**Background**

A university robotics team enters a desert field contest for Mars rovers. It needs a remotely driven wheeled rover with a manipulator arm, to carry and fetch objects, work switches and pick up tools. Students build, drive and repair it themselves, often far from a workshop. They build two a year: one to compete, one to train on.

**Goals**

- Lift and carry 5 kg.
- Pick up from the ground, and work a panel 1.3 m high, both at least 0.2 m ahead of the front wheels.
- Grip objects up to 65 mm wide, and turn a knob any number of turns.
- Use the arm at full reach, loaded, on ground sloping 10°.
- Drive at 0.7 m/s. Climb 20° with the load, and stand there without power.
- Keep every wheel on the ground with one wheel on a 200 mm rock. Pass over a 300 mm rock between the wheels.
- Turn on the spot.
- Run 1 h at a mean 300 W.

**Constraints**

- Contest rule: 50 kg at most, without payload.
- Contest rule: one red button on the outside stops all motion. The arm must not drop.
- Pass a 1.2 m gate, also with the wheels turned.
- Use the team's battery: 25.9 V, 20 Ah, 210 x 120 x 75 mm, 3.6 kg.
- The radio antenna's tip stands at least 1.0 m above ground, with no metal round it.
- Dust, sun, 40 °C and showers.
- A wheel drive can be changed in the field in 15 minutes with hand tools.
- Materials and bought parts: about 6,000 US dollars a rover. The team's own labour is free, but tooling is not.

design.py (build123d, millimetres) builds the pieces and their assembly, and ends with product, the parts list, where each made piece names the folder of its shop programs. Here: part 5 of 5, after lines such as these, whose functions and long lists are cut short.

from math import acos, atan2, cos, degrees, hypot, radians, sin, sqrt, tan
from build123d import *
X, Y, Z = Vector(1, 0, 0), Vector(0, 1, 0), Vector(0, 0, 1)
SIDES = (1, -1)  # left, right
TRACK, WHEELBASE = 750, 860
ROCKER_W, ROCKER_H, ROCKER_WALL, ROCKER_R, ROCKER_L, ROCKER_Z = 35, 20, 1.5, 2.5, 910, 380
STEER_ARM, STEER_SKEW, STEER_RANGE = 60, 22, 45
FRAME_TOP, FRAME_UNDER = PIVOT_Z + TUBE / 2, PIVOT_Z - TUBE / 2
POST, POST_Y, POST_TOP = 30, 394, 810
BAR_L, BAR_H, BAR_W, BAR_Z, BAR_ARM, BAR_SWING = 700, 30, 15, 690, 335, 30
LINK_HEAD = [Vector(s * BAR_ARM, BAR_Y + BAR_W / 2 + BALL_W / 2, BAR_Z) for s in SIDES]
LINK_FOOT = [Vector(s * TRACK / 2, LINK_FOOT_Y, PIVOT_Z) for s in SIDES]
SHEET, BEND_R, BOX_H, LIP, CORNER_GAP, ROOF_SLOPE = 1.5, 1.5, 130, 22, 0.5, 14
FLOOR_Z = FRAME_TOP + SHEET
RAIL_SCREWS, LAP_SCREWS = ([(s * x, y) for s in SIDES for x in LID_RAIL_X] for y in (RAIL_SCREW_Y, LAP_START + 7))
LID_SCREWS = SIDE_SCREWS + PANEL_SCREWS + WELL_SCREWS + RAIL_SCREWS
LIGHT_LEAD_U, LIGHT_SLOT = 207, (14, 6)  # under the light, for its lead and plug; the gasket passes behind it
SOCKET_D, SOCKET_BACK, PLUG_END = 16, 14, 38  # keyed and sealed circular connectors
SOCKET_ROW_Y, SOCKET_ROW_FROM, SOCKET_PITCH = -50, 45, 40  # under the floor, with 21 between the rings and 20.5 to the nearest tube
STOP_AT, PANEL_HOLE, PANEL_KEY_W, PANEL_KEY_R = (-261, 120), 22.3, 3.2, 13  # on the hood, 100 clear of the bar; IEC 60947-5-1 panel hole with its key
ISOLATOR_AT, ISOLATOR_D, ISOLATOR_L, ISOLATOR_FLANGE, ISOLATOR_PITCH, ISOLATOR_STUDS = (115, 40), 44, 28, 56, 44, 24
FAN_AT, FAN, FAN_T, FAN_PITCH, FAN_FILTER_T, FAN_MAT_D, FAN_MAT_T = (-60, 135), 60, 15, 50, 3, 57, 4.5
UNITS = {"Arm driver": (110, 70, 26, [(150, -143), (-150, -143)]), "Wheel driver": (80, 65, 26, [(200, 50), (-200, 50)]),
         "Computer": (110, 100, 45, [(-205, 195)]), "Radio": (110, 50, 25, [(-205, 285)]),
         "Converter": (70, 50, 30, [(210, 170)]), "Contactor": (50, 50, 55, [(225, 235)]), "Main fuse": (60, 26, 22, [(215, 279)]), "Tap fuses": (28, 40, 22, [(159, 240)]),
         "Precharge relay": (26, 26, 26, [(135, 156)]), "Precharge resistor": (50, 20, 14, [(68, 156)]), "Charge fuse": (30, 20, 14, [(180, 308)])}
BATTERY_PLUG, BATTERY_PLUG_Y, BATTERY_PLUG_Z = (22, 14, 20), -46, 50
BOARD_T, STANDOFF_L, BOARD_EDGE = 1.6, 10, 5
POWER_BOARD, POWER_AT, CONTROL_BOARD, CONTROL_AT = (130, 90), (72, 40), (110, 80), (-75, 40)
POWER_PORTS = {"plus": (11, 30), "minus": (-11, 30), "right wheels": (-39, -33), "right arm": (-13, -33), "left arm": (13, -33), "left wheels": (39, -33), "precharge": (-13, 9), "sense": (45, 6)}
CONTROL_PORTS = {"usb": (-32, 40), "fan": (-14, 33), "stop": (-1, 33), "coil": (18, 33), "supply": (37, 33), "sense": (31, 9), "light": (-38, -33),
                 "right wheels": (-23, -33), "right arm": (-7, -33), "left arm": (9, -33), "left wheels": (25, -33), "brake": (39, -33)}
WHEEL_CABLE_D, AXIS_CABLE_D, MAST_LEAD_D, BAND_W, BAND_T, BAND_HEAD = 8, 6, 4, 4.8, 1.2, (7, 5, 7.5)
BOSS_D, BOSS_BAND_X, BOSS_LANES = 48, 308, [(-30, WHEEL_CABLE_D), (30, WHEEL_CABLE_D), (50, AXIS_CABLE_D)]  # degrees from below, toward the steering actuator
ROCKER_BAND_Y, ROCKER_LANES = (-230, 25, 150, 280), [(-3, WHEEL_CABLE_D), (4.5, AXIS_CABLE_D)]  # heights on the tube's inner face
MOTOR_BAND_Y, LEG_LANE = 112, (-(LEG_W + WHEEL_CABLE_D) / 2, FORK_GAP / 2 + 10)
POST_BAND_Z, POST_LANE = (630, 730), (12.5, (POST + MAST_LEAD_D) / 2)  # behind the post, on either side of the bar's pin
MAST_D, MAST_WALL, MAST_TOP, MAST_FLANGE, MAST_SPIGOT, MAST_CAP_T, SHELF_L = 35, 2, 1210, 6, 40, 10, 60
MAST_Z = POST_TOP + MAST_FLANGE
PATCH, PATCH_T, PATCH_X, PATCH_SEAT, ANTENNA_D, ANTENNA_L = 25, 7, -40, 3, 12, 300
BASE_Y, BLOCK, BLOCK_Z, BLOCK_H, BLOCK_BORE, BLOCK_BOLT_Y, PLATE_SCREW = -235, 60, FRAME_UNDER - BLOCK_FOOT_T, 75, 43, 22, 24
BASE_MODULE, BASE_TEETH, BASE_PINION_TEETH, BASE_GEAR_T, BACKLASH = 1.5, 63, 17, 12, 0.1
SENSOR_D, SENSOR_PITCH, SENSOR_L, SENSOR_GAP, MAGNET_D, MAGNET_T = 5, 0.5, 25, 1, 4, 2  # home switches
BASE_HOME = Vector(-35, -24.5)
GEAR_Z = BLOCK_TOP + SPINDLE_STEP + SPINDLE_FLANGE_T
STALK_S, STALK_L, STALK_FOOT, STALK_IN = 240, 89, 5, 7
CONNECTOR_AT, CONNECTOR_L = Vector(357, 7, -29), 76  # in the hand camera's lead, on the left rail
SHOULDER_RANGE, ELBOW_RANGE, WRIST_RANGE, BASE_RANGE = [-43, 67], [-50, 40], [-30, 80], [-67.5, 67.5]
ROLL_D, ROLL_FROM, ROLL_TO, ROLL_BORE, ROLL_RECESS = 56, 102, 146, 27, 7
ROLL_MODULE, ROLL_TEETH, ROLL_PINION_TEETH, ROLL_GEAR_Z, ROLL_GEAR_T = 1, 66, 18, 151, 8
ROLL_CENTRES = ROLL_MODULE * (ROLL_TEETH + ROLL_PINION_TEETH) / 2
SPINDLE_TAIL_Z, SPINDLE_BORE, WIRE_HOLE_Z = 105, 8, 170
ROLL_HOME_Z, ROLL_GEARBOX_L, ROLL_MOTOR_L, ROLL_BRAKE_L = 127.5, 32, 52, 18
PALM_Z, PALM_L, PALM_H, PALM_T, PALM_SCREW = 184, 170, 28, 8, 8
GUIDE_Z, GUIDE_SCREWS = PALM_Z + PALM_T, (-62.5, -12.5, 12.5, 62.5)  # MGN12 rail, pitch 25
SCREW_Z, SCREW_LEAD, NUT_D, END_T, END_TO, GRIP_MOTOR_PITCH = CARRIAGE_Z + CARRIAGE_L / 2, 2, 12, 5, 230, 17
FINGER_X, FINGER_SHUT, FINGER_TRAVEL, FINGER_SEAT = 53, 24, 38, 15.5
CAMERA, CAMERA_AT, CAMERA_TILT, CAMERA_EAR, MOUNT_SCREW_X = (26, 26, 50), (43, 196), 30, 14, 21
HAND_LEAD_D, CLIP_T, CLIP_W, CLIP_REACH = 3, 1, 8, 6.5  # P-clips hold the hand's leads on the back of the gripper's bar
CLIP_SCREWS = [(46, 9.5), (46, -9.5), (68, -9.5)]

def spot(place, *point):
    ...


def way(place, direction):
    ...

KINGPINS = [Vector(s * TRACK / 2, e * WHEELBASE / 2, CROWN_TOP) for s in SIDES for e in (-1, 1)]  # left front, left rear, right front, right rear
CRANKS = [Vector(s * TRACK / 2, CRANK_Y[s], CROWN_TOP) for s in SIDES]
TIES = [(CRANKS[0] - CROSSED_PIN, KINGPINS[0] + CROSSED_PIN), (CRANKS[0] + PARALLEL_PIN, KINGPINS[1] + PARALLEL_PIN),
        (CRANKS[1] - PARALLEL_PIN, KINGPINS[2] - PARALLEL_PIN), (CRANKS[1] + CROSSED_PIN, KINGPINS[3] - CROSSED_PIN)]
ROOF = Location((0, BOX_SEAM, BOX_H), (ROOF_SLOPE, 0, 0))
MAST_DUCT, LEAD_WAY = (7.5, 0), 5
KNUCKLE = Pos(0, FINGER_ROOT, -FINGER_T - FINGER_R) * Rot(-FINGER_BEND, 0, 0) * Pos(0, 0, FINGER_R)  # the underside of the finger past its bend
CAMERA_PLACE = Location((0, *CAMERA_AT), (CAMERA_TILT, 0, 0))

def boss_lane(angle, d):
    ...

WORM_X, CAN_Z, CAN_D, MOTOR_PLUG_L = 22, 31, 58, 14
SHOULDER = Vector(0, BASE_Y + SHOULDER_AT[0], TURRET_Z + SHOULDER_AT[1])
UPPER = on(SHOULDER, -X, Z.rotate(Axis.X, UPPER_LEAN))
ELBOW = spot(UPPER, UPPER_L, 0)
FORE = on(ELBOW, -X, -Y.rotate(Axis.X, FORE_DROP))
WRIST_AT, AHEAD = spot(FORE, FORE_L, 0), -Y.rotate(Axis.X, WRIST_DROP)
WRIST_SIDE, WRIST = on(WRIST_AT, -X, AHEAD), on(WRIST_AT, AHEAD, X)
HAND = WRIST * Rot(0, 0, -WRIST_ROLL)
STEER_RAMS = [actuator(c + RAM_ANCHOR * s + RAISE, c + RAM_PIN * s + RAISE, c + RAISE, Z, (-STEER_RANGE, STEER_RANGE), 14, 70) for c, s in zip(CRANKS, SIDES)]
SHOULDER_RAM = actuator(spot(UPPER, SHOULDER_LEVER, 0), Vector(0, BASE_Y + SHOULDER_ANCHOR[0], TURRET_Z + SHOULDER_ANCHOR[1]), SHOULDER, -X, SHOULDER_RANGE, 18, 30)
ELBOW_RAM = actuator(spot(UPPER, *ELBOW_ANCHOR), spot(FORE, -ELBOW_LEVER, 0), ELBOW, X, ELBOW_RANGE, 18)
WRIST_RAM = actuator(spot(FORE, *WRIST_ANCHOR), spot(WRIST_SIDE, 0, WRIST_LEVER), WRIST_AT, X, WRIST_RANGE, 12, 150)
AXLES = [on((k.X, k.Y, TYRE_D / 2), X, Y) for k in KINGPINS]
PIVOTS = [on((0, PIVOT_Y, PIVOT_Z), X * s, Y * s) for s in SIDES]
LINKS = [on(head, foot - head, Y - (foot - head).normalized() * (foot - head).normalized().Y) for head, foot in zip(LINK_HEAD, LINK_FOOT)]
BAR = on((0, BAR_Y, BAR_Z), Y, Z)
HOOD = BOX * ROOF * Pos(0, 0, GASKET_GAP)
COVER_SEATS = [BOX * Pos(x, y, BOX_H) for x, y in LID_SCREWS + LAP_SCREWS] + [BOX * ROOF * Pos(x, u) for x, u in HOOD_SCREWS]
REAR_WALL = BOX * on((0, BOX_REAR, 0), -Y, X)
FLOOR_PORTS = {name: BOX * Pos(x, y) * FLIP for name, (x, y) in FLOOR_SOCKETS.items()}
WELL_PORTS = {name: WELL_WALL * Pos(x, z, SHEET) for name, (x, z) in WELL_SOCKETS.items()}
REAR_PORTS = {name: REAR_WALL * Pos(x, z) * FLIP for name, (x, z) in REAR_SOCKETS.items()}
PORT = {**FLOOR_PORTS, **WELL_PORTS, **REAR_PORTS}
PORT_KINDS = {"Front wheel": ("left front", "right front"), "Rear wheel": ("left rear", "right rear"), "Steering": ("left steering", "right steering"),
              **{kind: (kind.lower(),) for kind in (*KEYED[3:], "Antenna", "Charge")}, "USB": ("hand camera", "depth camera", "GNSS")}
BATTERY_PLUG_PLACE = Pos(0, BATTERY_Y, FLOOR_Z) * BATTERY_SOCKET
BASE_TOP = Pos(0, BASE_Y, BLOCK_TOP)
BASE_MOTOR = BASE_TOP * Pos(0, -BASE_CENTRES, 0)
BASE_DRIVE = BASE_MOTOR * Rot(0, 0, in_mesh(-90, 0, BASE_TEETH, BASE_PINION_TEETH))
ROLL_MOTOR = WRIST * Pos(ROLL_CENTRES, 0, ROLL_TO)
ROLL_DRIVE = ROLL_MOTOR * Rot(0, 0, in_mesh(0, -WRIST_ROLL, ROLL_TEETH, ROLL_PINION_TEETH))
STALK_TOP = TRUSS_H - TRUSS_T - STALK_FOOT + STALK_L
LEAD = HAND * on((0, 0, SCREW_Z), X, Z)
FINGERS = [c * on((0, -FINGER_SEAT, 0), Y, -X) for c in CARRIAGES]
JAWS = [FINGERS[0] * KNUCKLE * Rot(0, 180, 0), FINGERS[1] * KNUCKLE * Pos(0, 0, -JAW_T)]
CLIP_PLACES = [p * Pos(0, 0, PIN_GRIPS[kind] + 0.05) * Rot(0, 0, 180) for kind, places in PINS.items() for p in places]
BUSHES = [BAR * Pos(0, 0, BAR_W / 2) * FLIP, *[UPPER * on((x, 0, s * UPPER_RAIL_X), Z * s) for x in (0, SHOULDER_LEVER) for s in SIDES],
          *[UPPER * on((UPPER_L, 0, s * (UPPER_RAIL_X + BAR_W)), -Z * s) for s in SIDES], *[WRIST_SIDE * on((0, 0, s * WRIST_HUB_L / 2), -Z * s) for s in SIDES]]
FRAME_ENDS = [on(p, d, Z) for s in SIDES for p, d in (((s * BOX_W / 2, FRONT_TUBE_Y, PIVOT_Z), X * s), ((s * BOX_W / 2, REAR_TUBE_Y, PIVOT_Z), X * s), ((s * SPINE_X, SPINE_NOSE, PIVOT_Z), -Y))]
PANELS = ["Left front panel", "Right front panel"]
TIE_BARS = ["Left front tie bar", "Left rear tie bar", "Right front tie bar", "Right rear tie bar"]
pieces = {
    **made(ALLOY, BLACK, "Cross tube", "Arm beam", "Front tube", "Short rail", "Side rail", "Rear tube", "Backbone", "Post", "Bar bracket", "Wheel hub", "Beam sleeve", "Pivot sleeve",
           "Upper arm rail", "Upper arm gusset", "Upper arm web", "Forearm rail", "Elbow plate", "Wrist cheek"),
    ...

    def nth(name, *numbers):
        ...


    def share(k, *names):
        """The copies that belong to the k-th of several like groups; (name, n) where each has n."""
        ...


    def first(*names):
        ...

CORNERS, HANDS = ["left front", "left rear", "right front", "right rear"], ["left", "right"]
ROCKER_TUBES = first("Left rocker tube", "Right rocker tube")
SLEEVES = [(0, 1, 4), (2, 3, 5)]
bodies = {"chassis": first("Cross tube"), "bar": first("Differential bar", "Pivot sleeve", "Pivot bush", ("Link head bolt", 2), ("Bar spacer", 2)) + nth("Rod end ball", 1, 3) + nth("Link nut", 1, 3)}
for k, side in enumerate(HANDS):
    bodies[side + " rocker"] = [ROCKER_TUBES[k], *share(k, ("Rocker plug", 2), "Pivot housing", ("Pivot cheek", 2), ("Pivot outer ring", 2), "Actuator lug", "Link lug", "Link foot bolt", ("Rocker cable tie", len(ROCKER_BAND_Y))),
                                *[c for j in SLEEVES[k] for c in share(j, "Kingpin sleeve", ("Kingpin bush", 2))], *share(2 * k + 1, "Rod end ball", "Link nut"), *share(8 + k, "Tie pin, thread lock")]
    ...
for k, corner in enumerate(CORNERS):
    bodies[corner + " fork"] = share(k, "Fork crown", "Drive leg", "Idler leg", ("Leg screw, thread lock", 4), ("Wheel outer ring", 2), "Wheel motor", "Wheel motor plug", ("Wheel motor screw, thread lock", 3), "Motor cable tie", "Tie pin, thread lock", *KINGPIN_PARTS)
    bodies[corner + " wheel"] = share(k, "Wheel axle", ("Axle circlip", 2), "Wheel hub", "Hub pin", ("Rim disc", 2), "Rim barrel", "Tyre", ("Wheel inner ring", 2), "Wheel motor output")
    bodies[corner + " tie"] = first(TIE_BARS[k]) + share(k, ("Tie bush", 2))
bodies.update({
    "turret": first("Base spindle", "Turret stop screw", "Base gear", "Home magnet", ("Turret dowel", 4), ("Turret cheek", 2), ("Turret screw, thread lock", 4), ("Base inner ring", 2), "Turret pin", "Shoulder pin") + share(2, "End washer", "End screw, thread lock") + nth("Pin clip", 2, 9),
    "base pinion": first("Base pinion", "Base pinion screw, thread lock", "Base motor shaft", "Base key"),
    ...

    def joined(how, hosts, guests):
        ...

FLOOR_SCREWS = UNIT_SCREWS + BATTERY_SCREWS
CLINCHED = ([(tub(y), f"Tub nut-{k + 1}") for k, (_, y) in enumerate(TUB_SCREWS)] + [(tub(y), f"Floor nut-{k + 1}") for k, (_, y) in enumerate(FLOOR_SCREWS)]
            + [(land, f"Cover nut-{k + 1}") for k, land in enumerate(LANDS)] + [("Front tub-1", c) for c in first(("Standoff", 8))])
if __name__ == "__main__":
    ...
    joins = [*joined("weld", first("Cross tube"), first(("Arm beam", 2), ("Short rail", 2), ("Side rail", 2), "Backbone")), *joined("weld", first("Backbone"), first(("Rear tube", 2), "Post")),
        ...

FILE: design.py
             *joined("tie", first("Post"), first(("Post cable tie", 2))), *joined("tie", first(("Pivot boss", 2)), first(("Boss cable tie", 2))), *joined("tie", first(("Drive leg", 4)), first(("Motor cable tie", 4))),
             *[[a, b, "press"] for a, b in CLINCHED],
             *joined("press", [c for k in (0, 1) for c in share(k, "Front tube", "Rear tube", "Arm beam")], first(("Frame plug", 6))),
             ["Battery-1", "Battery plug-1", "press"], ["Front tub-1", "Lid gasket-1", "glue"], ["Hood-1", "Hood gasket-1", "glue"],
             ["Well wall-1", "Vent filter-1", "glue"], ["Battery clamp-1", "Battery cushion-1", "glue"], *joined("glue", first("Window tape"), first("Hood", "Window")),
             ["Forearm rail-1", "Camera connector-1", "glue"], ["Mast tube-1", "Mast cap-1", "glue"], ["Mast foot-1", "GNSS receiver-1", "glue"], ["Mast foot-1", "Antenna-1", "glue"], ["Roll spindle-1", "Slip ring rotor-1", "glue"],
             ["Differential bar-1", "Pivot sleeve-1", "weld"], *joined("weld", nth("Upper arm rail", 2, 1), nth("Pivot sleeve", *range(2, 8))), *joined("press", first(("Pivot sleeve", 7)), first(("Pivot bush", 7))),
             *joined("press", first("Wrist hub"), nth("Pivot bush", 8, 9)), *joined("weld", nth("Arm beam", 1, 1, 2, 2), first(("Beam sleeve", 4))), ["Base guard-1", "Steady bush-1", "press"],
             *joined("press", first("Base gear"), first(("Turret dowel", 4))), *joined("glue", first("Base gear", "Roll spindle"), first(("Home magnet", 2))),
             ["Bar bracket-1", "Bar pin-1", "glue"], *joined("glue", first("Turret cheek"), first("Shoulder pin", "Turret pin")), ["Upper arm gusset-1", "Elbow pin-1", "glue"],
             *joined("glue", first("Elbow plate"), nth("Elbow pin", 2, 3, 4)), ["Wrist cheek-1", "Elbow pin-5", "glue"], ["Left wrist plate-1", "Lever pin-1", "glue"],
             *joined("weld", first(("Upper arm rail", 2)), first(("Upper arm gusset", 2))), *joined("weld", first("Upper arm web"), first(("Upper arm rail", 2))),
             *joined("weld", first(("Forearm rail", 2)), first(("Elbow plate", 2), ("Wrist cheek", 2))), ["Gripper idle end-1", "Lead screw bush-1", "press"],
             *joined("glue", first(("Finger carriage", 2)), first(("Lead nut", 2))), *joined("press", first("Base block"), first(("Base outer ring", 2))), *joined("press", first("Roll housing"), first(("Roll outer ring", 2))),
             *joined("glue", first("Base spindle"), first(("Base inner ring", 2))), *joined("glue", first("Roll spindle"), first(("Roll inner ring", 2))),
             *joined("glue", first(("Finger jaw", 2)), first(("Finger pad", 2)))]
    for k in (0, 1):
        joins += joined("weld", [ROCKER_TUBES[k]], share(k, ("Pivot cheek", 2), "Actuator lug", "Link lug") + [c for j in SLEEVES[k] for c in share(j, "Kingpin sleeve")])
        joins += joined("weld", share(k, "Pivot housing"), share(k, ("Pivot cheek", 2))) + joined("press", share(k, "Pivot housing"), share(k, ("Pivot outer ring", 2)))
        joins += joined("tie", [ROCKER_TUBES[k]], share(k, ("Rocker cable tie", len(ROCKER_BAND_Y))))
        joins += joined("press", [ROCKER_TUBES[k]], share(k, ("Rocker plug", 2))) + joined("weld", share(k, "Steering crank"), share(k, "Crank boss"))
        joins += [[host, pin, "press"] for host in first(HANDS[k].title() + " finger") + share(k, "Finger carriage") for pin in share(k, ("Finger pin", 2))]
    for k in range(6):
        joins += joined("press", share(k, "Kingpin sleeve"), share(k, ("Kingpin bush", 2)))
    for k in range(4):
        joins += joined("weld", share(k, "Wheel hub"), share(k, ("Rim disc", 2))) + joined("weld", share(k, "Rim barrel"), share(k, ("Rim disc", 2))) + joined("glue", share(k, "Rim barrel"), share(k, "Tyre"))
        joins += joined("press", share(k, "Drive leg", "Idler leg"), share(k, ("Wheel outer ring", 2))) + joined("press", share(k, "Hub pin"), share(k, "Wheel hub", "Wheel axle"))
        joins += joined("press", share(k, "Wheel motor"), share(k, "Wheel motor plug")) + joined("press", first(TIE_BARS[k]), share(k, ("Tie bush", 2)))

    # Joints, loops and drives

    def joint(name, parent, child, at, axis, span=None, kind="hinge", **more):
        return {"name": name, "type": kind, "on": parent, "moves": child, "at": at, "axis": axis, **({"range": span} if span else {}), **more}

    def drive(name, by, rated, peak, speed, brake=False):
        return {"joint": name, "by": by, "rated": rated, "peak": peak, "speed": speed, "brake": brake}

    joints, loops, drives = [joint("differential", "chassis", "bar", BAR.position, Y, [-BAR_SWING, BAR_SWING], holds_by="load")], [], []

    def actuated(name, ram, base, lever):
        """The actuator swings on base, and its rod pushes lever."""
        joints.extend([joint(name + " actuator", base, name + " actuator", ram["tail"], ram["axis"]),
                       joint(name + " stroke", name + " actuator", name + " rod", ram["eye"], (ram["eye"] - ram["tail"]).normalized(), ram["range"], "slide")])
        loops.append({"between": [name + " rod", lever], "at": ram["eye"], "axis": ram["axis"]})

    for k, side in enumerate(HANDS):
        joints += [joint(side + " rocker", "chassis", side + " rocker", spot(PIVOTS[k], 0, 0, TRACK / 2), X),
                   joint(side + " link", "bar", side + " link", LINK_HEAD[k], way(LINKS[k], Z), kind="ball"),
                   joint(side + " steering", side + " rocker", side + " crank", CRANKS[k], Z, [-STEER_RANGE, STEER_RANGE])]
        loops.append({"between": [side + " link", side + " rocker"], "at": LINK_FOOT[k], "axis": X, "type": "ball"})
        actuated(side + " steering", STEER_RAMS[k], side + " rocker", side + " crank")
        drives.append(drive(side + " steering", share(k, "Steering actuator", "Steering rod"), 27, 40, 20))
    for k, corner in enumerate(CORNERS):
        side = HANDS[k // 2]
        joints += [joint(corner + " kingpin", side + " rocker", corner + " fork", KINGPINS[k], Z), joint(corner + " tie", side + " crank", corner + " tie", TIES[k][0], Z),
                   joint(corner + " wheel", corner + " fork", corner + " wheel", AXLES[k].position, X)]
        loops.append({"between": [corner + " tie", corner + " fork"], "at": TIES[k][1], "axis": Z})
        drives.append(drive(corner + " wheel", share(k, "Wheel motor", "Wheel motor output"), 15, 25, 300))
    ACROSS = way(HAND, X)
    joints += [joint("base", "chassis", "turret", BASE_TOP.position, Z, BASE_RANGE), joint("base pinion", "chassis", "base pinion", BASE_MOTOR.position, Z),
               joint("shoulder", "turret", "upper arm", SHOULDER, X, SHOULDER_RANGE), joint("elbow", "upper arm", "forearm", ELBOW, X, ELBOW_RANGE),
               joint("wrist pitch", "forearm", "wrist", WRIST_AT, X, WRIST_RANGE), joint("wrist roll", "wrist", "hand", spot(WRIST, 0, 0, ROLL_TO), AHEAD),
               joint("roll pinion", "wrist", "roll pinion", ROLL_MOTOR.position, AHEAD), joint("lead screw", "hand", "lead screw", LEAD.position, ACROSS),
               joint("grip", "hand", "left finger", spot(HAND, FINGER_X, 0, GUIDE_Z + 6), ACROSS, [FINGER_SHUT - FINGER_X, FINGER_SHUT + FINGER_TRAVEL - FINGER_X], "slide"),
               joint("right finger", "hand", "right finger", spot(HAND, -FINGER_X, 0, GUIDE_Z + 6), -ACROSS, [FINGER_SHUT - FINGER_X, FINGER_SHUT + FINGER_TRAVEL - FINGER_X], "slide")]
    actuated("shoulder", SHOULDER_RAM, "upper arm", "turret")
    actuated("elbow", ELBOW_RAM, "upper arm", "forearm")
    actuated("wrist", WRIST_RAM, "forearm", "wrist")
    # An actuator's torque goes with its lever: steering 27 to 42 N m, elbow 62 to 102, wrist 30 to 54. Each is listed at its weakest and its slowest, and peaks at 1.5 times that.
    # The shoulder gives 120 to 187 N m from -21 degrees on, where the arm reaches out, but only 76 leaning right back, where the load asks under 50
    drives += [drive("base", first("Base gearbox", "Base motor shaft"), 24, 36, 25), drive("shoulder", first("Shoulder actuator", "Shoulder rod"), 120, 170, 6),
               drive("elbow", first("Elbow actuator", "Elbow rod"), 62, 90, 10), drive("wrist pitch", first("Wrist actuator", "Wrist rod"), 30, 45, 19),
               drive("wrist roll", first("Roll gearbox", "Roll motor shaft"), 4, 8, 120, brake=True), drive("grip", first("Gripper gearbox", "Gripper motor shaft"), 180, 300, 6)]
    # The fingers open 76 between the pads. The ranges are those of single axes: the controller keeps the hand off the wheels and the box.
    couples = [{"follows": "base pinion", "drive": "base", "ratio": -BASE_TEETH / BASE_PINION_TEETH, "between": first("Base pinion", "Base gear")},
               {"follows": "roll pinion", "drive": "wrist roll", "ratio": -ROLL_TEETH / ROLL_PINION_TEETH, "between": first("Roll pinion", "Roll spindle")},
               {"follows": "lead screw", "drive": "grip", "ratio": -360 / SCREW_LEAD, "between": first("Lead screw", "Lead nut"), "unit": True},
               {"follows": "right finger", "drive": "lead screw", "ratio": -SCREW_LEAD / 360, "between": ["Lead nut-2", "Lead screw-1"], "unit": True}]

    # Order of assembly

    def put(names, side=None, travel=60, **more):
        return {"put": [names] if isinstance(names, str) else names, **({"from": side, "travel": travel} if side is not None else {}), **more}

    def group(name, *steps):
        return {"group": name, "steps": list(steps)}

    def each(names, sides, travel=60):
        return [put(name, side, travel) for name, side in zip(names, sides)]

    def bearing(kind, n, side):
        return put(nth(kind + " inner ring", n) + nth(kind + " outer ring", n), side, 30)

    def pinned(pin, clip):
        place = CLIP_PLACES[clip - 1]
        return [put(pin, way(place, -Z), 100), put(f"Pin clip-{clip}", way(place, -X), 20)]

    def clinched(hosts, *kinds):
        return [b for a, b in CLINCHED if a in hosts and b.startswith(kinds)]

    def clinch(name, inward, outward):
        return [put(clinched([name], "Tub"), Z, 15), put(clinched([name], "Floor", "Standoff"), -Z, 15), put(clinched([name], "Cover"), path=[inward * 10, outward * 360])]

    def at_ports(ports, part):
        return [f"{kind} {part}-{k + 1}" for kind, names in PORT_KINDS.items() for k, name in enumerate(names) if name in ports]

    def sockets(ports, outward):
        """The sockets at these ports and their nuts."""
        return [put(at_ports(ports, "socket"), outward, 20), put([f"Socket nut-{k + 1}" for k, name in enumerate(PORT) if name in ports], -outward, 20)]

    def covers(name):
        """The copies on the lid, on the hood's level edge and on its slope."""
        names, lid, level = first((name, len(COVER_SEATS))), len(LID_SCREWS), len(LID_SCREWS + LAP_SCREWS)
        return names[:lid], names[lid:level], names[level:]

    (LID_SPACERS, LAP_SPACERS, HOOD_SPACERS), (ON_LID, ON_LAP, ON_HOOD) = covers("Cover spacer"), covers("Cover screw")
    OUT, ROOF_UP, UP_ARM, ALONG_FORE, OVER_FORE, HAND_UP = [X, -X], way(ROOF, Z), way(UPPER, X), way(FORE, X), way(FORE, Y), way(HAND, Y)
    order = [put("Cross tube-1"), put(first(("Arm beam", 2), ("Short rail", 2), ("Side rail", 2), "Backbone"), Z), put(first(("Beam sleeve", 4)), Z, 30), put(first(("Front tube", 2), ("Rear tube", 2)), Z), put("Post-1", Y), put("Bar bracket-1", -Y),
             *each(first(("Frame plug", 6)), [way(p, Z) for p in FRAME_ENDS], 20), put("Bar buffer-1", -Y, 20),
             *[put(first((name, 2)), -Y, 30) for name in ("Buffer sleeve", "Buffer washer", "Bar stop screw")],
             *each(first(("Pivot axle", 2)), OUT, 120), put(first(("Axle bolt", 4)), -Y, 40), put(first(("Axle nut", 4)), Y, 20),
             group("front tub", put("Front tub-1"), put("Well wall-1", Z, 150), put(first(*PANELS), -Y, 160), put(first("Well flange", "Lid rail"), Z, 20), *clinch("Front tub-1", -Z, Y),
                   put(clinched(first("Lid rail", "Well flange", *PANELS), "Cover"), path=[-Z * 20, Y * 360]), *sockets(FLOOR_PORTS, -Z), *sockets(WELL_PORTS, -Y), put("Vent filter-1", Y, 20)),
             group("rear tub", put("Rear tub-1"), put("Rear wall-1", way(ROOF, Y)), *clinch("Rear tub-1", -ROOF_UP, way(ROOF, -Y)), put(clinched(["Rear wall-1"], "Cover"), path=[-ROOF_UP * 10, way(ROOF, -Y) * 360]),
                   *sockets(REAR_PORTS, Y), put("Fan-1", -Y), put(first("Fan filter", "Filter mat"), Y), put("Isolator-1", Y),
                   put(first(("Fan screw", 4), ("Isolator screw", 4)), Y, 40), put(first(("Fan nut", 4), ("Isolator nut", 4)), -Y, 20), put("Seam strap-1", -Y, 30)),
             put("@rear tub", path=[Z * 10, -Y * 100, Z * 300]), put("@front tub", path=[-Y * 15, Z * 200]), put(first(("Tub screw, thread lock", 8)), -Z, 40), put("Seam sealant-1", in_place="poured"),
             put(first(("Arm driver", 2), ("Wheel driver", 2), "Computer", "Radio", "Converter", "Contactor", "Main fuse", "Tap fuses", "Precharge relay", "Precharge resistor", "Charge fuse", "Battery", "Power board", "Control board"), Z, 220),
             group("battery clamp", put("Battery clamp-1"), put("Battery cushion-1", -Z, 90)), put("@battery clamp", Z, 220), put(first(("Floor screw, thread lock", len(FLOOR_SCREWS)), ("Board screw", 8)), Z, 220),
             put("Battery plug-1", path=[X * 15, Z * 160]), put(at_ports(FLOOR_PORTS, "plug"), -Z, 20), put(at_ports(WELL_PORTS, "plug"), path=[-Y * 15, Z * 140]),
             put(["USB plug-3", "Antenna plug-1", "Charge cap-1"], Y, 20), put("Lid gasket-1", Z, 20), put(LID_SPACERS + LAP_SPACERS, Z, 20), put(HOOD_SPACERS, ROOF_UP, 20)]
    for k, corner in enumerate(CORNERS):
        order += [group(corner + " wheel", put(share(k, "Wheel hub")), *each(share(k, ("Rim disc", 2)), OUT), put(share(k, "Rim barrel"), X, 130),
                        put(share(k, "Wheel axle"), X, 160), put(share(k, "Hub pin"), Y, 160), put(share(k, "Tyre"), -X, 130)),
                  group(corner + " drive leg", put(share(k, "Drive leg")), bearing("Wheel", 2 * k + 1, -X)),
                  group(corner + " idler leg", put(share(k, "Idler leg")), bearing("Wheel", 2 * k + 2, X))]
    for k, name in enumerate(CORNERS + HANDS):
        plate = [put(share(k, "Fork crown"))] if k < 4 else [put(share(k - 4, "Steering crank")), put(share(k - 4, "Crank boss"), Z, 20)]
        order.append(group(name + " kingpin", *plate, put(share(k, "Kingpin"), Z, 40), put(share(k, "Kingpin washer"), -Z, 30), put(share(k, "Crown nut, thread lock"), -Z, 30)))
    for k, corner in enumerate(CORNERS):  # the motor's screws are driven through the discs, so it comes off without the wheel
        order.append(group(corner + " module", put(f"@{corner} wheel"), put(f"@{corner} drive leg", X), put(nth("Axle circlip", 2 * k + 1), X, 40),
                           put(share(k, "Wheel motor", "Wheel motor output"), X), put(share(k, ("Wheel motor screw, thread lock", 3)), -X, 170), put(share(k, "Wheel motor plug"), -Z, 20),
                           put(f"@{corner} idler leg", -X), put(nth("Axle circlip", 2 * k + 2), -X, 20), put(f"@{corner} kingpin", Z), put(share(k, ("Leg screw, thread lock", 4)), Z, 30)))
    for k, side in enumerate(HANDS):
        out, numbers, crossed = OUT[k], [j + 1 for j in SLEEVES[k]], 3 * k
        order += [group(side + " rocker", put(ROCKER_TUBES[k]), put(nth("Kingpin sleeve", *numbers) + share(k, "Actuator lug"), -Z), *each(share(k, ("Pivot cheek", 2)), (-out, out)),
                        put(share(k, "Pivot housing", "Link lug"), Z), *each(share(k, ("Rocker plug", 2)), (-Y, Y), 20), bearing("Pivot", 2 * k + 1, -out), put(share(k, "Pivot spacer"), out), bearing("Pivot", 2 * k + 2, out),
                        *[step for n in numbers for step in each(nth("Kingpin bush", 2 * n - 1, 2 * n), (-Z, Z), 30)]),
                  put(share(k, "Pivot boss"), out, 110), put(f"@{side} rocker", out, 110), put(share(k, "End washer"), out, 20), put(share(k, "End screw, thread lock"), out, 30),
                  put(f"@{side} front module", -Z, 80), put(f"@{side} rear module", -Z, 80), put(f"@{side} kingpin", -Z, 80), put(nth("Kingpin cap", *numbers), Z, 30), put(nth("Kingpin nut", *numbers), Z, 30),
                  *[group(CORNERS[j] + " tie", put(first(TIE_BARS[j])), put(share(j, ("Tie bush", 2)), -Z, 20)) for j in (2 * k, 2 * k + 1)],
                  put(f"@{CORNERS[crossed]} tie", path=[Y * (-8 * SIDES[k]), -out * 160]), put(f"@{CORNERS[1 + k]} tie", -out),
                  put(share(k, "Steering actuator", "Steering rod"), out, 80), put(nth("Tie pin, thread lock", 2 * k + 1, 2 * k + 2, 2 * k + 5, 2 * k + 6) + share(k, "Crank pin, thread lock"), Z, 30), put(share(8 + k, "Tie pin, thread lock"), -Z, 30)]
    order += [group("bar", put("Differential bar-1"), put("Pivot sleeve-1", Y, 30), put("Pivot bush-1", Y, 30)), put("@bar", -Y), *pinned("Bar pin-1", 1)]
    for k, side in enumerate(HANDS):
        ends = (way(LINKS[k], -Z), way(LINKS[k], Z))
        order += [group(side + " link", put(share(k, "Drop link")), *each(share(k, ("Jam nut", 2)), ends, 30), *each([share(2 * k + j, "Rod end", "Rod end ball") for j in (0, 1)], ends, 30)),
                  put(f"@{side} link", path=[Z * 25, Y * 80]), put(share(k, "Bar spacer"), -Y, 20), put(share(k, "Link head bolt"), -Y, 50), put(share(k, "Link foot bolt"), -OUT[k], 40), *each(share(k, ("Link nut", 2)), (Y, OUT[k]), 20)]
    order += [
        group("arm base", put("Base block-1"), bearing("Base", 1, -Z), bearing("Base", 2, Z), put("Base motor plate-1", Z), put(first("Base gearbox", "Base motor", "Base motor shaft"), -Z),
              put(first(("Base plate screw", 8), ("Base stop screw", 2)), Z, 20), *[put(share(k, "Base stop nut"), path=[-Z * 15, OUT[1 - k] * 40]) for k in (0, 1)],
              put("Home sensor-1", Z, 30), put("Sensor jam nut-1", Z, 20), put("Base key-1", way(BASE_DRIVE, X), 20)),
        put("@arm base", -Y, 100), put(first(("Base washer", 4)), -Z, 20), put(first(("Base bolt, thread lock", 4)), -Z, 40),
        group("turret", put("Base spindle-1"), put("Turret stop screw-1", Y, 20), put("Base gear-1", Z), put("Home magnet-1", -Z, 20), put(first(("Turret dowel", 4)), Z, 20), put(first(("Turret cheek", 2)), Z), put(first(("Turret screw, thread lock", 4)), -Z, 40)),
        put("@turret", Z, 200), put("End washer-3", -Z, 20), put("End screw, thread lock-3", -Z, 30), put("Base pinion-1", Z), put("Base pinion screw, thread lock-1", way(BASE_DRIVE, X), 20),
        group("base guard", put("Base guard-1"), put("Steady bush-1", Z, 20)), put("@base guard", Z), put(first(("Base guard screw", 2)), Z, 40),
        *[group(side + " arm rail", put(share(k, "Upper arm rail")), put(nth("Pivot sleeve", *range(3 - k, 8, 2)), OUT[k], 20)) for k, side in enumerate(HANDS)],
        group("upper arm", put("Upper arm web-1"), *[put(f"@{side} arm rail", way(UPPER, -Y)) for side in HANDS], *each(first(("Upper arm gusset", 2)), OUT),
              *each(nth("Pivot bush", *range(2, 8)), [way(p, -Z) for p in BUSHES[1:7]], 18)),
        put("@upper arm", UP_ARM, 100), *pinned("Shoulder pin-1", 2),
        put(first("Shoulder actuator", "Shoulder rod"), -Y, 150), *pinned("Shoulder pin-2", 3), *pinned("Turret pin-1", 9),
        group("wrist hub", put("Wrist hub-1"), *each(nth("Pivot bush", 8, 9), (-X, X), 20)),
        group("roll spindle", put("Roll spindle-1"), put("Home magnet-2", -HAND_UP, 20)),
        group("wrist", put("Roll housing-1"), bearing("Roll", 1, -AHEAD), bearing("Roll", 2, AHEAD), put("Roll motor plate-1", AHEAD), put(first(("Roll plate screw", 3)), AHEAD, 20),
              put("@roll spindle", AHEAD), *each(nth("Home sensor", 2) + nth("Sensor jam nut", 2), [way(WRIST, -Y)] * 2, 30), put("Roll circlip-1", -AHEAD, 20), put(first("Slip ring", "Slip ring rotor"), -AHEAD, 30), put(first(("Slip ring screw", 3)), -AHEAD, 20),
              put("Left wrist plate-1", X), put(share(0, ("Wrist screw", 4)), X, 20), put("@wrist hub", -X), put("Right wrist plate-1", -X), put(share(1, ("Wrist screw", 4)), -X, 20),
              put(first("Roll gearbox", "Roll motor", "Roll brake", "Roll motor shaft"), path=[-AHEAD * 22, X * 50]), put(nth("Roll plate screw", 4, 5), AHEAD, 20),
              put("Roll key-1", path=[way(ROLL_DRIVE, X) * 2, AHEAD * 40]), put("Roll pinion-1", AHEAD, 40), put("Roll guard-1", AHEAD, 40), put(first(("Roll guard screw", 2)), AHEAD, 30),
              put(first("Wrist actuator", "Wrist rod"), OVER_FORE), put(first(("Lever spacer", 2)), OVER_FORE, 40), *pinned("Lever pin-1", 10)),
        *[group(side + " forearm side", put(share(k, "Forearm rail")), put(share(k, "Elbow plate", "Wrist cheek"), OUT[k])) for k, side in enumerate(HANDS)],
        group("forearm", put("Forearm truss-1"), put("Camera stalk-1", OVER_FORE, 20), put("Stalk nut-1", -OVER_FORE, 20), put("Stalk nut-2", OVER_FORE, 100), put("Stalk nut-3", OVER_FORE, 20),
              put(first("Depth camera", "Depth camera face"), OVER_FORE, 20), put("@left forearm side", X), put("@right forearm side", -X),
              *each([share(k, ("Truss screw", 4)) for k in (0, 1)], OUT, 20), *[put(share(k, ("Truss nut", 4)), path=[-OUT[k] * 20, -OVER_FORE * 120]) for k in (0, 1)],
              put("@wrist", path=[-OVER_FORE * 2, ALONG_FORE * 480]), *pinned("Elbow pin-5", 8), put(nth("Eye spacer", 5, 6), -ALONG_FORE, 170), *pinned("Elbow pin-4", 7)),
        put("@forearm", ALONG_FORE, 150), *pinned("Elbow pin-2", 5),
        put(first("Elbow actuator", "Elbow rod"), way(UPPER, Y), 120), put(first(("Eye spacer", 4)), way(UPPER, Y)), *pinned("Elbow pin-1", 4), *pinned("Elbow pin-3", 6),
        group("gripper bar", put("Gripper bar-1"), put(first(("Lead clip", 3)), -AHEAD, 20), put(first(("Lead clip screw", 3)), -AHEAD, 20)),
        put("@gripper bar", AHEAD), put(first(("Gripper bar screw", 4)), AHEAD, 20), put(first("Guide rail", ("Guide block", 2)), AHEAD), put(nth("Guide screw", 2, 3), AHEAD, 20),
        put(nth("Guide screw", 1, 4), AHEAD, 20, aside={"Guide block-1": -ACROSS * 25, "Guide block-2": ACROSS * 25}),
        group("finger drive", put(first("Lead screw", ("Lead nut", 2))), *each(first(("Finger carriage", 2)), (ACROSS, -ACROSS), 80), put("Screw coupling-1", ACROSS, 20)),
        put("@finger drive", AHEAD), put(first(("Carriage screw", 8)), AHEAD, 30),
        group("gripper motor", put("Gripper motor end-1"), put(first("Gripper gearbox", "Gripper motor", "Gripper motor shaft"), ACROSS, 30), put(first(("Gripper motor screw", 2)), -ACROSS, 20)),
        group("gripper idle end", put("Gripper idle end-1"), put("Lead screw bush-1", ACROSS, 20)),
        put("@gripper motor", ACROSS, 30), put("@gripper idle end", -ACROSS, 30), *each([share(k, ("Gripper end screw", 2)) for k in (0, 1)], (ACROSS, -ACROSS), 20),
        *each(first("Thrust washer", "Lead screw washer", "Lead screw lock nut"), [-ACROSS] * 3, 20), put(first(("Lead screw grub, thread lock", 2)), AHEAD, 20)]

    for k, side in enumerate(HANDS):
        up = way(FINGERS[k] * KNUCKLE, Z)
        order += [group(side + " finger", put(first(side.title() + " finger")), put(share(k, "Finger jaw"), -up, 20), put(share(k, "Finger pad"), way(JAWS[k], -X), 20),
                        put(share(k, "Long pad screw", ("Pad screw", 2)), up, 40), put(share(k, ("Pad nut", 3)), -up, 30)),
                  put(f"@{side} finger", -HAND_UP, 30), put(share(k, ("Finger screw, thread lock", 2)), -HAND_UP, 20), put(share(k, ("Finger pin", 2)), -HAND_UP, 20)]
    order += [
        put("Camera connector-1", path=[OVER_FORE * 2, -ALONG_FORE * 30, X * 60]), put("Camera mount-1", HAND_UP, 30), put(nth("Camera screw", 3, 4), HAND_UP, 20), put(first("Hand camera", "Hand camera face"), HAND_UP), *each(first(("Camera screw", 2)), (ACROSS, -ACROSS), 20),
        group("mast top", put("Mast cap-1"), put("Mast tube-1", -Z, 30)),
        group("mast", put("Mast foot-1"), put("GNSS receiver-1", -Z, 30), put("Antenna-1", Z, 30), put("@mast top", Z, 350), put("Mast screw-2", -Y, 50), put("Mast nut-2", Y, 20)),
        put("@mast", Z), put("Mast screw-1", -Y, 50), put("Mast nut-1", Y, 20),
        put(first(("Post cable tie", 2), ("Boss cable tie", 2), ("Rocker cable tie", 2 * len(ROCKER_BAND_Y)), ("Motor cable tie", 4)), in_place="tied"),
        put("Lid-1", path=[Z * 4, way(ROOF, Y) * 10, Z * 6, Y * 10, way(ROOF, Y) * 150, X * 650]), put(first(("Lid washer", len(LID_SCREWS))), Z, 20), put(ON_LID, Z, 20),
        group("hood", put("Hood-1"), put("Stop button-1", ROOF_UP), put("Switch nut-1", -ROOF_UP), put(first("Window tape", "Hood gasket"), -ROOF_UP, 50), put("Window-1", -ROOF_UP, 50),
              put("Status light-1", ROOF_UP, 20), put(first(("Light screw", 2)), -ROOF_UP, 20)),
        put("@hood", ROOF_UP, 120), put(ON_LAP, Z, 20), put(ON_HOOD, ROOF_UP, 20)]

    # Battery rail: 25.9 V (21 to 29.4 V), from the battery's plug through the 60 A fuse and then the isolator, on 10 mm2 silicone wire; 12 A mean, 50 A with all drives at rated load, 82 A for seconds.
    # Every wire that only the 60 A fuse guards is 10 mm2; each thinner one starts at a fuse of its own.
    # Charge rail: 29.4 V 10 A on 2.5 mm2, from the capped socket in the rear wall to a 15 A fuse, which stands beside the main fuse on the battery's side of the isolator.
    # Taps: a block beside the contactor's live stud, with 10 A for the converter and 3 A for the precharge relay, each on 1.5 mm2.
    # Drive rail: the battery rail behind the contactor, on 85 A studs, split on the power board: 30 A for each wheel driver, 15 A for each arm driver, and 3 A for the other end of the precharge lead.
    # Its 4000 uF fill through the precharge relay and 22 ohm in 0.4 s, at 1.3 A at most. The control board measures the rail: it closes the contactor at 90%, and reports one that has welded.
    # The 68k of that divider stands on the power board, so the sense lead passes 0.4 mA at most.
    # 12 V rail: the converter, 5 A of its 10, ahead of the contactor: computer, radio (over Ethernet), control board, coils, brake, fan, status light,
    # and the logic of all four drivers, which keep their counts through a stop.
    # 5 V rails: the regulator of the control board's Nano, 0.1 A, and the computer's USB ports, 1 A: both cameras and the GNSS receiver.
    # Wheel motors, 9.5 A rated and 15 A peak, with their Hall encoders: the wheel driver of their side, by an 8 mm cable each (2 x 2.5 mm2 and 4 signal cores), plugged at floor and motor.
    # They give 79 W for 228: with 78% in the motor the worm has 44%, and so it locks itself. So do the base's worm and all screws.
    # Left arm driver: left steering (2 A peak), elbow (4 A), roll (1.5 A) with its home switch and, through the slip ring, gripper (1 A).
    # Right arm driver: right steering (2 A), base (2.5 A) with its home switch, shoulder (5 A) and wrist pitch (4 A).
    # Each of these has one 6 mm cable (2 x 1 mm2 and up to 8 cores for potentiometer or encoder, home switch and brake), which ends in a plug with a key of its own at the box.
    # The fingers are homed by shutting on each other; their driver limits the current to the rated grip.
    # The control board talks to the computer by USB and to the drivers by a serial bus. It switches the status light, and the coils of contactor, precharge relay and roll brake,
    # which all lie in series with the stop button: a stop cuts the drives and lets the brake close. The fan runs with the 12 V rail.
    # Lid, hood, seam and sockets are sealed. The fan blows in through its filter, and the air leaves by the well's filtered vent.
    # The arm's cable ties are not drawn. They grip on the forearm; along the upper arm they are loose, and the cables slide

    def cable(d, *stretches, finish="black rubber"):
        """A stretch (body, corners ...) goes with its body and rounds its corners; between stretches the cable hangs free."""
        through = []
        for body, *corners in stretches:
            corners = [Vector(c) for c in corners]
            legs = [b - a for a, b in zip(corners, corners[1:])]
            room = [leg.length / (2 if 0 < k < len(legs) - 1 else 1) for k, leg in enumerate(legs)]
            marks = [(corners[0], legs[0])]
            for k, corner in enumerate(corners[1:-1]):
                marks += [(corner + leg.normalized() * (s * min(room[k], room[k + 1], 10 * d)), leg) for s, leg in ((-1, legs[k]), (1, legs[k + 1]))]
            marks.append((corners[-1], legs[-1]))
            through += [[body, point, leg.normalized()] for k, (point, leg) in enumerate(marks) if k == len(marks) - 1 or (point - marks[k + 1][0]).length > 2]
        return {"d": d, "finish": finish, "through": through}

    def terminal(name, x, k=0):
        _, width, height, places = UNITS[name]
        return Vector(places[k][0] + x, places[k][1] - width / 2 + 8, FLOOR_Z + height + 8)

    def socket(at, ports, name, x=0):
        return Vector(at[0] + ports[name][0] + x, at[1] + ports[name][1], FRAME_TOP + STANDOFF_L + BOARD_T)

    def over(start, z, *plan):
        """Up from a terminal to the height z, and on through places (x, y)."""
        return [start, Vector(start.X, start.Y, z), *[Vector(x, y, z) for x, y in plan]]

    def jumper(d, start, z, end, *plan, **more):
        return cable(d, ("chassis", *over(start, z, *plan), Vector(end.X, end.Y, z), end), **more)

    def along(body, place, *corners):
        return (body, *[spot(place, *c) for c in corners])

    def power(name, x=0):
        return socket(POWER_AT, POWER_PORTS, name, x)

    def control(name):
        return socket(CONTROL_AT, CONTROL_PORTS, name)

    RED, GREY = "#b3221a rubber", "#77797c rubber"
    PLUS, MINUS = (spot(BATTERY_PLUG_PLACE, s * 5.5, 0, BATTERY_PLUG[2]) for s in SIDES)
    ISOLATOR_OUT, ISOLATOR_IN = (spot(REAR_WALL, ISOLATOR_AT[0] - s * ISOLATOR_STUDS / 2, ISOLATOR_AT[1] + 4, ISOLATOR_L + 11) for s in SIDES)
    STOP_BACK, FUSE_IN, CHARGE = spot(HOOD, *STOP_AT, SHEET - 40), terminal("Main fuse", -22), spot(REAR_PORTS["charge"], 0, 0, -SOCKET_BACK)
    USB, FUSED = control("usb") + Z * 4, terminal("Charge fuse", -8)
    LAMP, FAN_LEAD = spot(HOOD, 0, LIGHT_LEAD_U, SHEET), spot(REAR_WALL, FAN_AT[0], FAN_AT[1] - FAN / 2, 9)
    cables = [
        cable(8, ("chassis", PLUS, PLUS + X * 26, (PLUS.X + 26, 256, 520), FUSE_IN + Z * 55, FUSE_IN), finish=RED), jumper(8, terminal("Main fuse", 22), 530, ISOLATOR_IN, (190, 296), finish=RED),
        jumper(8, ISOLATOR_OUT, 546, terminal("Contactor", 17), finish=RED), jumper(8, terminal("Contactor", -16), 518, power("plus"), finish=RED),
        cable(8, ("chassis", MINUS, MINUS + X * 26, (156, 128, 492), (power("minus").X, 108, 492), power("minus") + Z * 30, power("minus"))),
        jumper(8, terminal("Contactor", 8), 528, terminal("Tap fuses", 6), finish=RED),
        jumper(3, terminal("Tap fuses", -3), 500, terminal("Converter", 24), finish=RED), jumper(3, power("minus"), 484, terminal("Converter", 12), (110, 118)),
        jumper(3, terminal("Tap fuses", -8), 476, terminal("Precharge relay", 6), finish=RED), jumper(3, terminal("Precharge relay", -6), 476, terminal("Precharge resistor", 16), finish=RED),
        jumper(3, terminal("Precharge resistor", -16), 476, power("precharge"), finish=RED), jumper(2, power("sense"), 476, control("sense"), (100, 24), (-20, 24), finish=GREY),
        jumper(8, terminal("Main fuse", 14), 485, terminal("Charge fuse", 8), finish=RED), cable(4, ("chassis", CHARGE + X * 3, CHARGE + (3, -16, 0), (63, 314, 515), (FUSED.X, FUSED.Y, 515), FUSED), finish=RED),
        cable(4, ("chassis", CHARGE - X * 3, CHARGE + (-3, -16, 0), (57, 314, 528), (power("minus").X, 200, 528), power("minus") + Z * 88, power("minus"))),
        jumper(4, terminal("Converter", -24), 500, control("supply"), (140, 120), (0, 120)), jumper(4, terminal("Converter", -12), 506, terminal("Computer", 44), (150, 130), (-110, 140)),
        jumper(5, terminal("Computer", -44), 506, terminal("Radio", -44), finish=GREY), cable(4, ("chassis", *over(terminal("Computer", 32), 496, (USB.X, 128)), (USB.X, 128, USB.Z), USB), finish=GREY),
        jumper(3, control("coil"), 511, terminal("Contactor", -4), (0, 150), (221, 175)), jumper(3, control("coil") + X * 5, 490, terminal("Precharge relay", 0), (0, 125)),
        cable(4, ("chassis", *over(control("stop"), 520, (-90, 190), (-160, 310), (-235, 320)), STOP_BACK - ROOF_UP * 30, STOP_BACK)),
        cable(3, ("chassis", *over(control("fan"), 514, (-122, 150), (-122, FAN_LEAD.Y), (FAN_LEAD.X, FAN_LEAD.Y)), FAN_LEAD)),
        cable(4, ("chassis", *over(control("light"), 549, (-70, 45)), (-50, 80, 536), (-40, 150, 536), (-110, 230, 545), (0, 290, 560), LAMP - ROOF_UP * 45, LAMP))]  # the hood's two leads are long enough to lay it aside

    def inside(port):
        return spot(port, 0, 0, -SOCKET_BACK)

    def outside(port, lead=0):
        return spot(port, 0, 0, PLUG_END + lead)

    def on_rocker(s, y, d):
        return Vector(s * (TRACK - ROCKER_W - d) / 2, y, ROCKER_Z + next(z for z, size in ROCKER_LANES if size == d))

    def to_rocker(name, k, lane, leaves):
        """Down from the plug, under the rail to its lane on the pivot's boss, free to the rocker's first tie, and along the rocker to where it leaves."""
        s, (angle, d), tail = SIDES[k], BOSS_LANES[lane], outside(FLOOR_PORTS[name])
        tied, onward = spot(PIVOTS[k] * Pos(boss_lane(angle, d)), 0, 0, BOSS_BAND_X), s * (1 if angle > 0 else -1)
        turn, tie_y = 3.2 * d, ROCKER_BAND_Y[onward > 0]
        dip, across = tail - Z * turn, Vector(tied.X - s * 25 - tail.X, tied.Y - tail.Y).normalized()
        return [("chassis", tail, dip, dip + across * turn), ("chassis", tied - X * s, tied + X * (s * 2)),
                (HANDS[k] + " rocker", on_rocker(s, tie_y - onward * 28, d) - X * (s * 3), on_rocker(s, tie_y - onward * 16, d), on_rocker(s, leaves, d))]

    # From rocker to fork each wheel's cable arches over the tie bar, with slack for the steering
    FORK_LOOPS = {"left front": ([(354, -278, 414), (354, -282, 419)], [(-33, 168, 74), (-31, 162, 74)]), "left rear": ([(362, 327, 414), (366, 328, 417)], [(-14, 156, 96), (-17, 152, 92)]),
                  "right front": ([(-337, -265, 397), (-334, -266, 401)], [(-26, 158, 106), (-25, 155, 102)]), "right rear": ([(-342, 356, 466), (-341, 361, 466)], [(-15, 163, 95), (-18, 158, 93)])}
    DOWN_THE_LEG = [*[(LEG_LANE[0], y, LEG_LANE[1]) for y in (MOTOR_BAND_Y + 8, 75)], (-58, 20, 80), (-58, -114, 92), (-5, -114, 106), (-5, -72 - MOTOR_PLUG_L, 106)]
    for k, (side, s) in enumerate(zip(HANDS, SIDES)):
        cables += [jumper(7, power(side + " wheels"), 492, terminal("Wheel driver", -s * 28, k), *[(-30, -2), (-130, -2)] * k, finish=RED),
                   jumper(6, power(side + " arm"), 538, terminal("Arm driver", -s * 46, k), *[(-90, -42)] * k, finish=RED),
                   jumper(3, control(side + " wheels"), 528 - 6 * k, terminal("Wheel driver", -s * 14, k), finish=GREY),
                   jumper(3, control(side + " arm"), 548, terminal("Arm driver", -s * 34, k), *[(100, -45)] * (1 - k), finish=GREY)]
        for j, e in enumerate((-1, 1)):
            corner, leaves = CORNERS[2 * k + j], ROCKER_BAND_Y[-j] + e * 4
            rising, falling = FORK_LOOPS[corner]
            cables += [jumper(WHEEL_CABLE_D, terminal("Wheel driver", s * (12 + 14 * j), k), 505, inside(FLOOR_PORTS[corner])),
                       cable(WHEEL_CABLE_D, *to_rocker(corner, k, (e * s + 1) // 2, leaves), (side + " rocker", *rising), *[along(corner + " fork", AXLES[2 * k + j], *corners) for corners in (falling, DOWN_THE_LEG)])]
        gearbox = spot(STEER_RAMS[k]["case"], 42, 0, 20)
        cables += [jumper(AXIS_CABLE_D, terminal("Arm driver", s * 44, k), 500, inside(FLOOR_PORTS[side + " steering"])),
                   cable(AXIS_CABLE_D, *to_rocker(side + " steering", k, 2, gearbox.Y - s * 54), (side + " rocker", (s * 360, gearbox.Y - s * 26, 402), (s * 374, gearbox.Y - s * 12, 414), (s * 392, gearbox.Y - s * 4, 414)),
                         (side + " steering actuator", gearbox + Z * 14, gearbox))]

    def to_well(d, start, name, *plan):
        """From a terminal to the back of a socket in the arm's well."""
        end = inside(WELL_PORTS[name])
        return cable(d, ("chassis", *over(start, end.Z, *plan, (end.X, plan[-1][1])), end))

    def from_well(name):
        return [outside(WELL_PORTS[name]), outside(WELL_PORTS[name], 30)]

    def from_floor(name, x, y, z):
        """Under the cross tube, and up between the arm's beams into the well."""
        tail = outside(FLOOR_PORTS[name])
        low = tail.Z - 22 - abs(tail.X) / 10
        return [tail, (tail.X, tail.Y, low), (x, y, low), (x, y, z)]

    def hanging_loop(s, x, z, out, low):
        """Forward between the base and the well's side, and round a loop that hangs ahead of the box: the slack for base, shoulder and elbow."""
        return [(s * x, -178, z), (s * x, -222, z), (s * out, -222, z - 12), (s * out, -222, low), (s * (out - 12), -266, low), (s * (out - 18), -258, 540)]

    def up_the_arm(x, y, lane):
        """Up the outside of the upper arm, round the elbow and along the forearm's left rail."""
        return [along("upper arm", UPPER, (110, y, -x), (300, y, -x)), along("forearm", FORE, (150, -52 + lane, -x), (210, -22 + lane, -x), (400, -16 + lane, -x))]

    def from_spindle(s):
        """From the slip ring's rotor out through the spindle's side, and into the first clip."""
        y = s * HAND_LEAD_D / 2
        return [(-2, y, ROLL_FROM + 12), (-2, y, WIRE_HOLE_Z - 20), (-2, y, WIRE_HOLE_Z), (20, y, WIRE_HOLE_Z), (33, s * CLIPPED_Y, CLIPPED_Z)]

    CLIPPED_Y, CLIPPED_Z = CLIP_SCREWS[0][1] - CLIP_REACH, PALM_Z - CLIP_T - HAND_LEAD_D / 2
    SHOULDER_CASE, ELBOW_CASE, WRIST_CASE = (r["case"] for r in (SHOULDER_RAM, ELBOW_RAM, WRIST_RAM))
    cables += [
        *[jumper(6, terminal("Arm driver", x, k), z, inside(FLOOR_PORTS[name]), *round_well) for name, x, k, z, *round_well in
          (("base", 20, 1, 516, (-105, SOCKET_ROW_Y + 12)), ("shoulder", 0, 1, 508), ("wrist", -20, 1, 500), ("roll", 0, 0, 508, (105, SOCKET_ROW_Y + 12)), ("gripper", 20, 0, 498))],
        to_well(6, terminal("Arm driver", -20, 0), "elbow", (120, -6)), to_well(4, terminal("Computer", 20), "depth camera", (-150, 112), (-70, 112)),
        jumper(4, terminal("Computer", 8), 544, inside(FLOOR_PORTS["hand camera"]), (-150, 100), (20, 100)),
        jumper(3, control("brake"), 470, inside(FLOOR_PORTS["roll"]) - X * 4),
        cable(6, ("chassis", *from_floor("base", -8, -128, 436), (-36, -178, 436), (-36, -205, 436), (-44, -250, 438), spot(BASE_MOTOR, -52, 17, -17))),
        cable(3, along("chassis", Pos(BASE_HOME) * Pos(0, BASE_Y, GEAR_Z - SENSOR_GAP - SENSOR_L), (0, 0, 0), (0, 0, -11), (-22, -2, -11), (-28, -20, -6))),
        cable(6, ("chassis", *from_floor("shoulder", -16, -132, 443), *hanging_loop(-1, 39, 443, 80, 385)), along("upper arm", UPPER, (60, -34, 50), (110, -36, 46)),
              along("shoulder actuator", SHOULDER_CASE, (185, 50, 22), (155, 46, 0), (120, 46, 0))),
        cable(6, ("chassis", *from_floor("wrist", -24, -136, 451), *hanging_loop(-1, 46, 451, 90, 385)), along("upper arm", UPPER, (110, -22, 54), (270, -22, 46)),
              along("forearm", FORE, (140, -66, 26), (180, -50, 4), (188, -14, 0)), along("wrist actuator", WRIST_CASE, (127, 24, 0), (127, 18, 0))),
        cable(6, ("chassis", *from_well("elbow"), (21, -140, 475), (0, -80, 475), (2, -80, 565)), along("elbow actuator", ELBOW_CASE, (-25, -19, 0), (14, -12, 0))),
        cable(6, ("chassis", *from_floor("roll", 8, -128, 440), *hanging_loop(1, 37, 440, 80, 385)), *up_the_arm(47, -8, -4),
              along("wrist", WRIST, (46, -62, 15), (44, -58, 68), (ROLL_CENTRES, -13.5, 68))),
        cable(3, along("wrist", WRIST, (0, -10 - SENSOR_GAP - SENSOR_L, ROLL_HOME_Z), (0, -48, ROLL_HOME_Z), (36, -44, 100), (ROLL_CENTRES, -30, 74), (ROLL_CENTRES, -13.5, 74))),
        cable(6, ("chassis", *from_floor("gripper", 16, -132, 445), *hanging_loop(1, 46, 445, 87, 385)), *up_the_arm(47, 0, 4),
              along("wrist", WRIST, (30, -55, 20), (4, -48, 45), (4, -2, 40), (4, 0, ROLL_FROM - 26))),
        cable(4, ("chassis", *from_floor("hand camera", 24, -136, 451), *hanging_loop(1, 41, 451, 93, 385)), up_the_arm(54, -4, 0)[0],
              along("forearm", FORE, (150, -52, -54), (210, -22, -54), CONNECTOR_AT - (100, 0, 22), CONNECTOR_AT - X * 66, CONNECTOR_AT - X * CONNECTOR_L / 2)),
        cable(4, along("forearm", FORE, CONNECTOR_AT + X * CONNECTOR_L / 2, CONNECTOR_AT + (46, 0, 0), CONNECTOR_AT + (62, -6, 15), CONNECTOR_AT + (64, -50, 17)),
              along("wrist", WRIST, (4, -76, 8), (-4, -62, 42), (-4, -2, 40), (-4, 0, ROLL_FROM - 26))),
        cable(4, ("chassis", *from_well("depth camera"), (-21, -140, 490), (44, -84, 490), (44, -84, 560)),
              along("upper arm", UPPER, (175, 62, -48), (250, 20, -45), (350, 12, -48), (395, 12, -50)), along("forearm", FORE, (45, 14, -53), (80, 22, -51), (120, 64, -46), (STALK_S - 70, 70, -10), (STALK_S - 45, STALK_TOP + 5, 0), (STALK_S - 13, STALK_TOP + 5, 0))),
        cable(HAND_LEAD_D, along("hand", HAND, *from_spindle(-1), (PALM_L / 2 - 5, -CLIPPED_Y, CLIPPED_Z), (PALM_L / 2 + 10, -CLIPPED_Y, CLIPPED_Z - 3), (PALM_L / 2 + 50, 0, CLIPPED_Z - 3), (PALM_L / 2 + 50, 0, SCREW_Z - 12))),
        cable(HAND_LEAD_D, along("hand", HAND, *from_spindle(1), (64, CLIPPED_Y, CLIPPED_Z), (58, 60, CLIPPED_Z), (20, 78, CLIPPED_Z - 16), spot(CAMERA_PLACE, 0, 0, -CAMERA[2] / 2 - 18), spot(CAMERA_PLACE, 0, 0, -CAMERA[2] / 2)))]
    DUCT = Vector(MAST_DUCT[0], POST_Y + MAST_DUCT[1], MAST_Z - LEAD_WAY / 2)
    for s, name, start, z, free, top in ((1, "antenna", terminal("Radio", 40), 524, 762, [DUCT + (2, 30, -26), DUCT + Y * 30, DUCT, (MAST_DUCT[0], POST_Y, MAST_Z + MAST_SPIGOT - 14)]),
                                         (-1, "GNSS", terminal("Computer", -8), 534, 748, [(-24, 418, 768), (PATCH_X, POST_Y, 784), (PATCH_X, POST_Y, POST_TOP + PATCH_SEAT - PATCH_T)])):
        back, tail, (x, y) = inside(REAR_PORTS[name]), outside(REAR_PORTS[name]), (s * POST_LANE[0], POST_Y + POST_LANE[1])
        cables += [cable(MAST_LEAD_D, ("chassis", *over(start, z, (-135, 288 - 4 * s), (back.X, 288 - 4 * s)), back - Y * 12, back)),
                   cable(MAST_LEAD_D, ("chassis", tail, (tail.X, y + 10 + 3 * s, tail.Z), (x, y + 10 + 3 * s, tail.Z + 30), (x, y, POST_BAND_Z[0] - 25), (x, y, free), *top))]

    product = {
        "name": "Mongol-Tori Phoenix Mars rover with five-axis arm", "yearly": 2, "pieces": pieces, "bodies": bodies, "joins": joins, "joints": joints, "loops": loops, "couples": couples, "drives": drives,
        "stops": [{"joint": "differential", "at": s * BAR_SWING, "between": first("Differential bar", "Bar buffer")} for s in SIDES],
        "rolls": {"along": -Y, "wheels": [[corner + " wheel", f"Tyre-{k + 1}"] for k, corner in enumerate(CORNERS)]},
        "tools": [{"on": "Gripper bar-1", "at": spot(HAND, 0, -60, 280), "payload_kg": 5}],
        "order": order, "cables": cables,
        "tolerances": {"together": [["Turret cheek", "Base gear"], ["Left finger", "Finger carriage"], ["Right finger", "Finger carriage"]]},
        "show": [{"move": {"roll": 400}, "seconds": 1.2}, {"move": {"left steering": 30, "right steering": 30, "base": 25, "grip": 9}, "seconds": 1},
                 {"move": {"shoulder": 48, "elbow": -22, "wrist pitch": 30}, "seconds": 1.4}, {"move": {"grip": -22}, "seconds": 0.6},
                 {"move": {"shoulder": -15, "elbow": -25, "wrist pitch": 20, "wrist roll": 180, "base": -45}, "seconds": 1.6},
                 {"move": {"left steering": 0, "right steering": 0, "base": 0, "shoulder": 0, "elbow": 0, "wrist pitch": 0, "wrist roll": 0, "grip": 0}, "seconds": 1.2}],
        "spec": {"grams": 48000, "volts": 25.9, "watts": 300, "run_hours": 1, "use": "vehicle, outdoor"}}
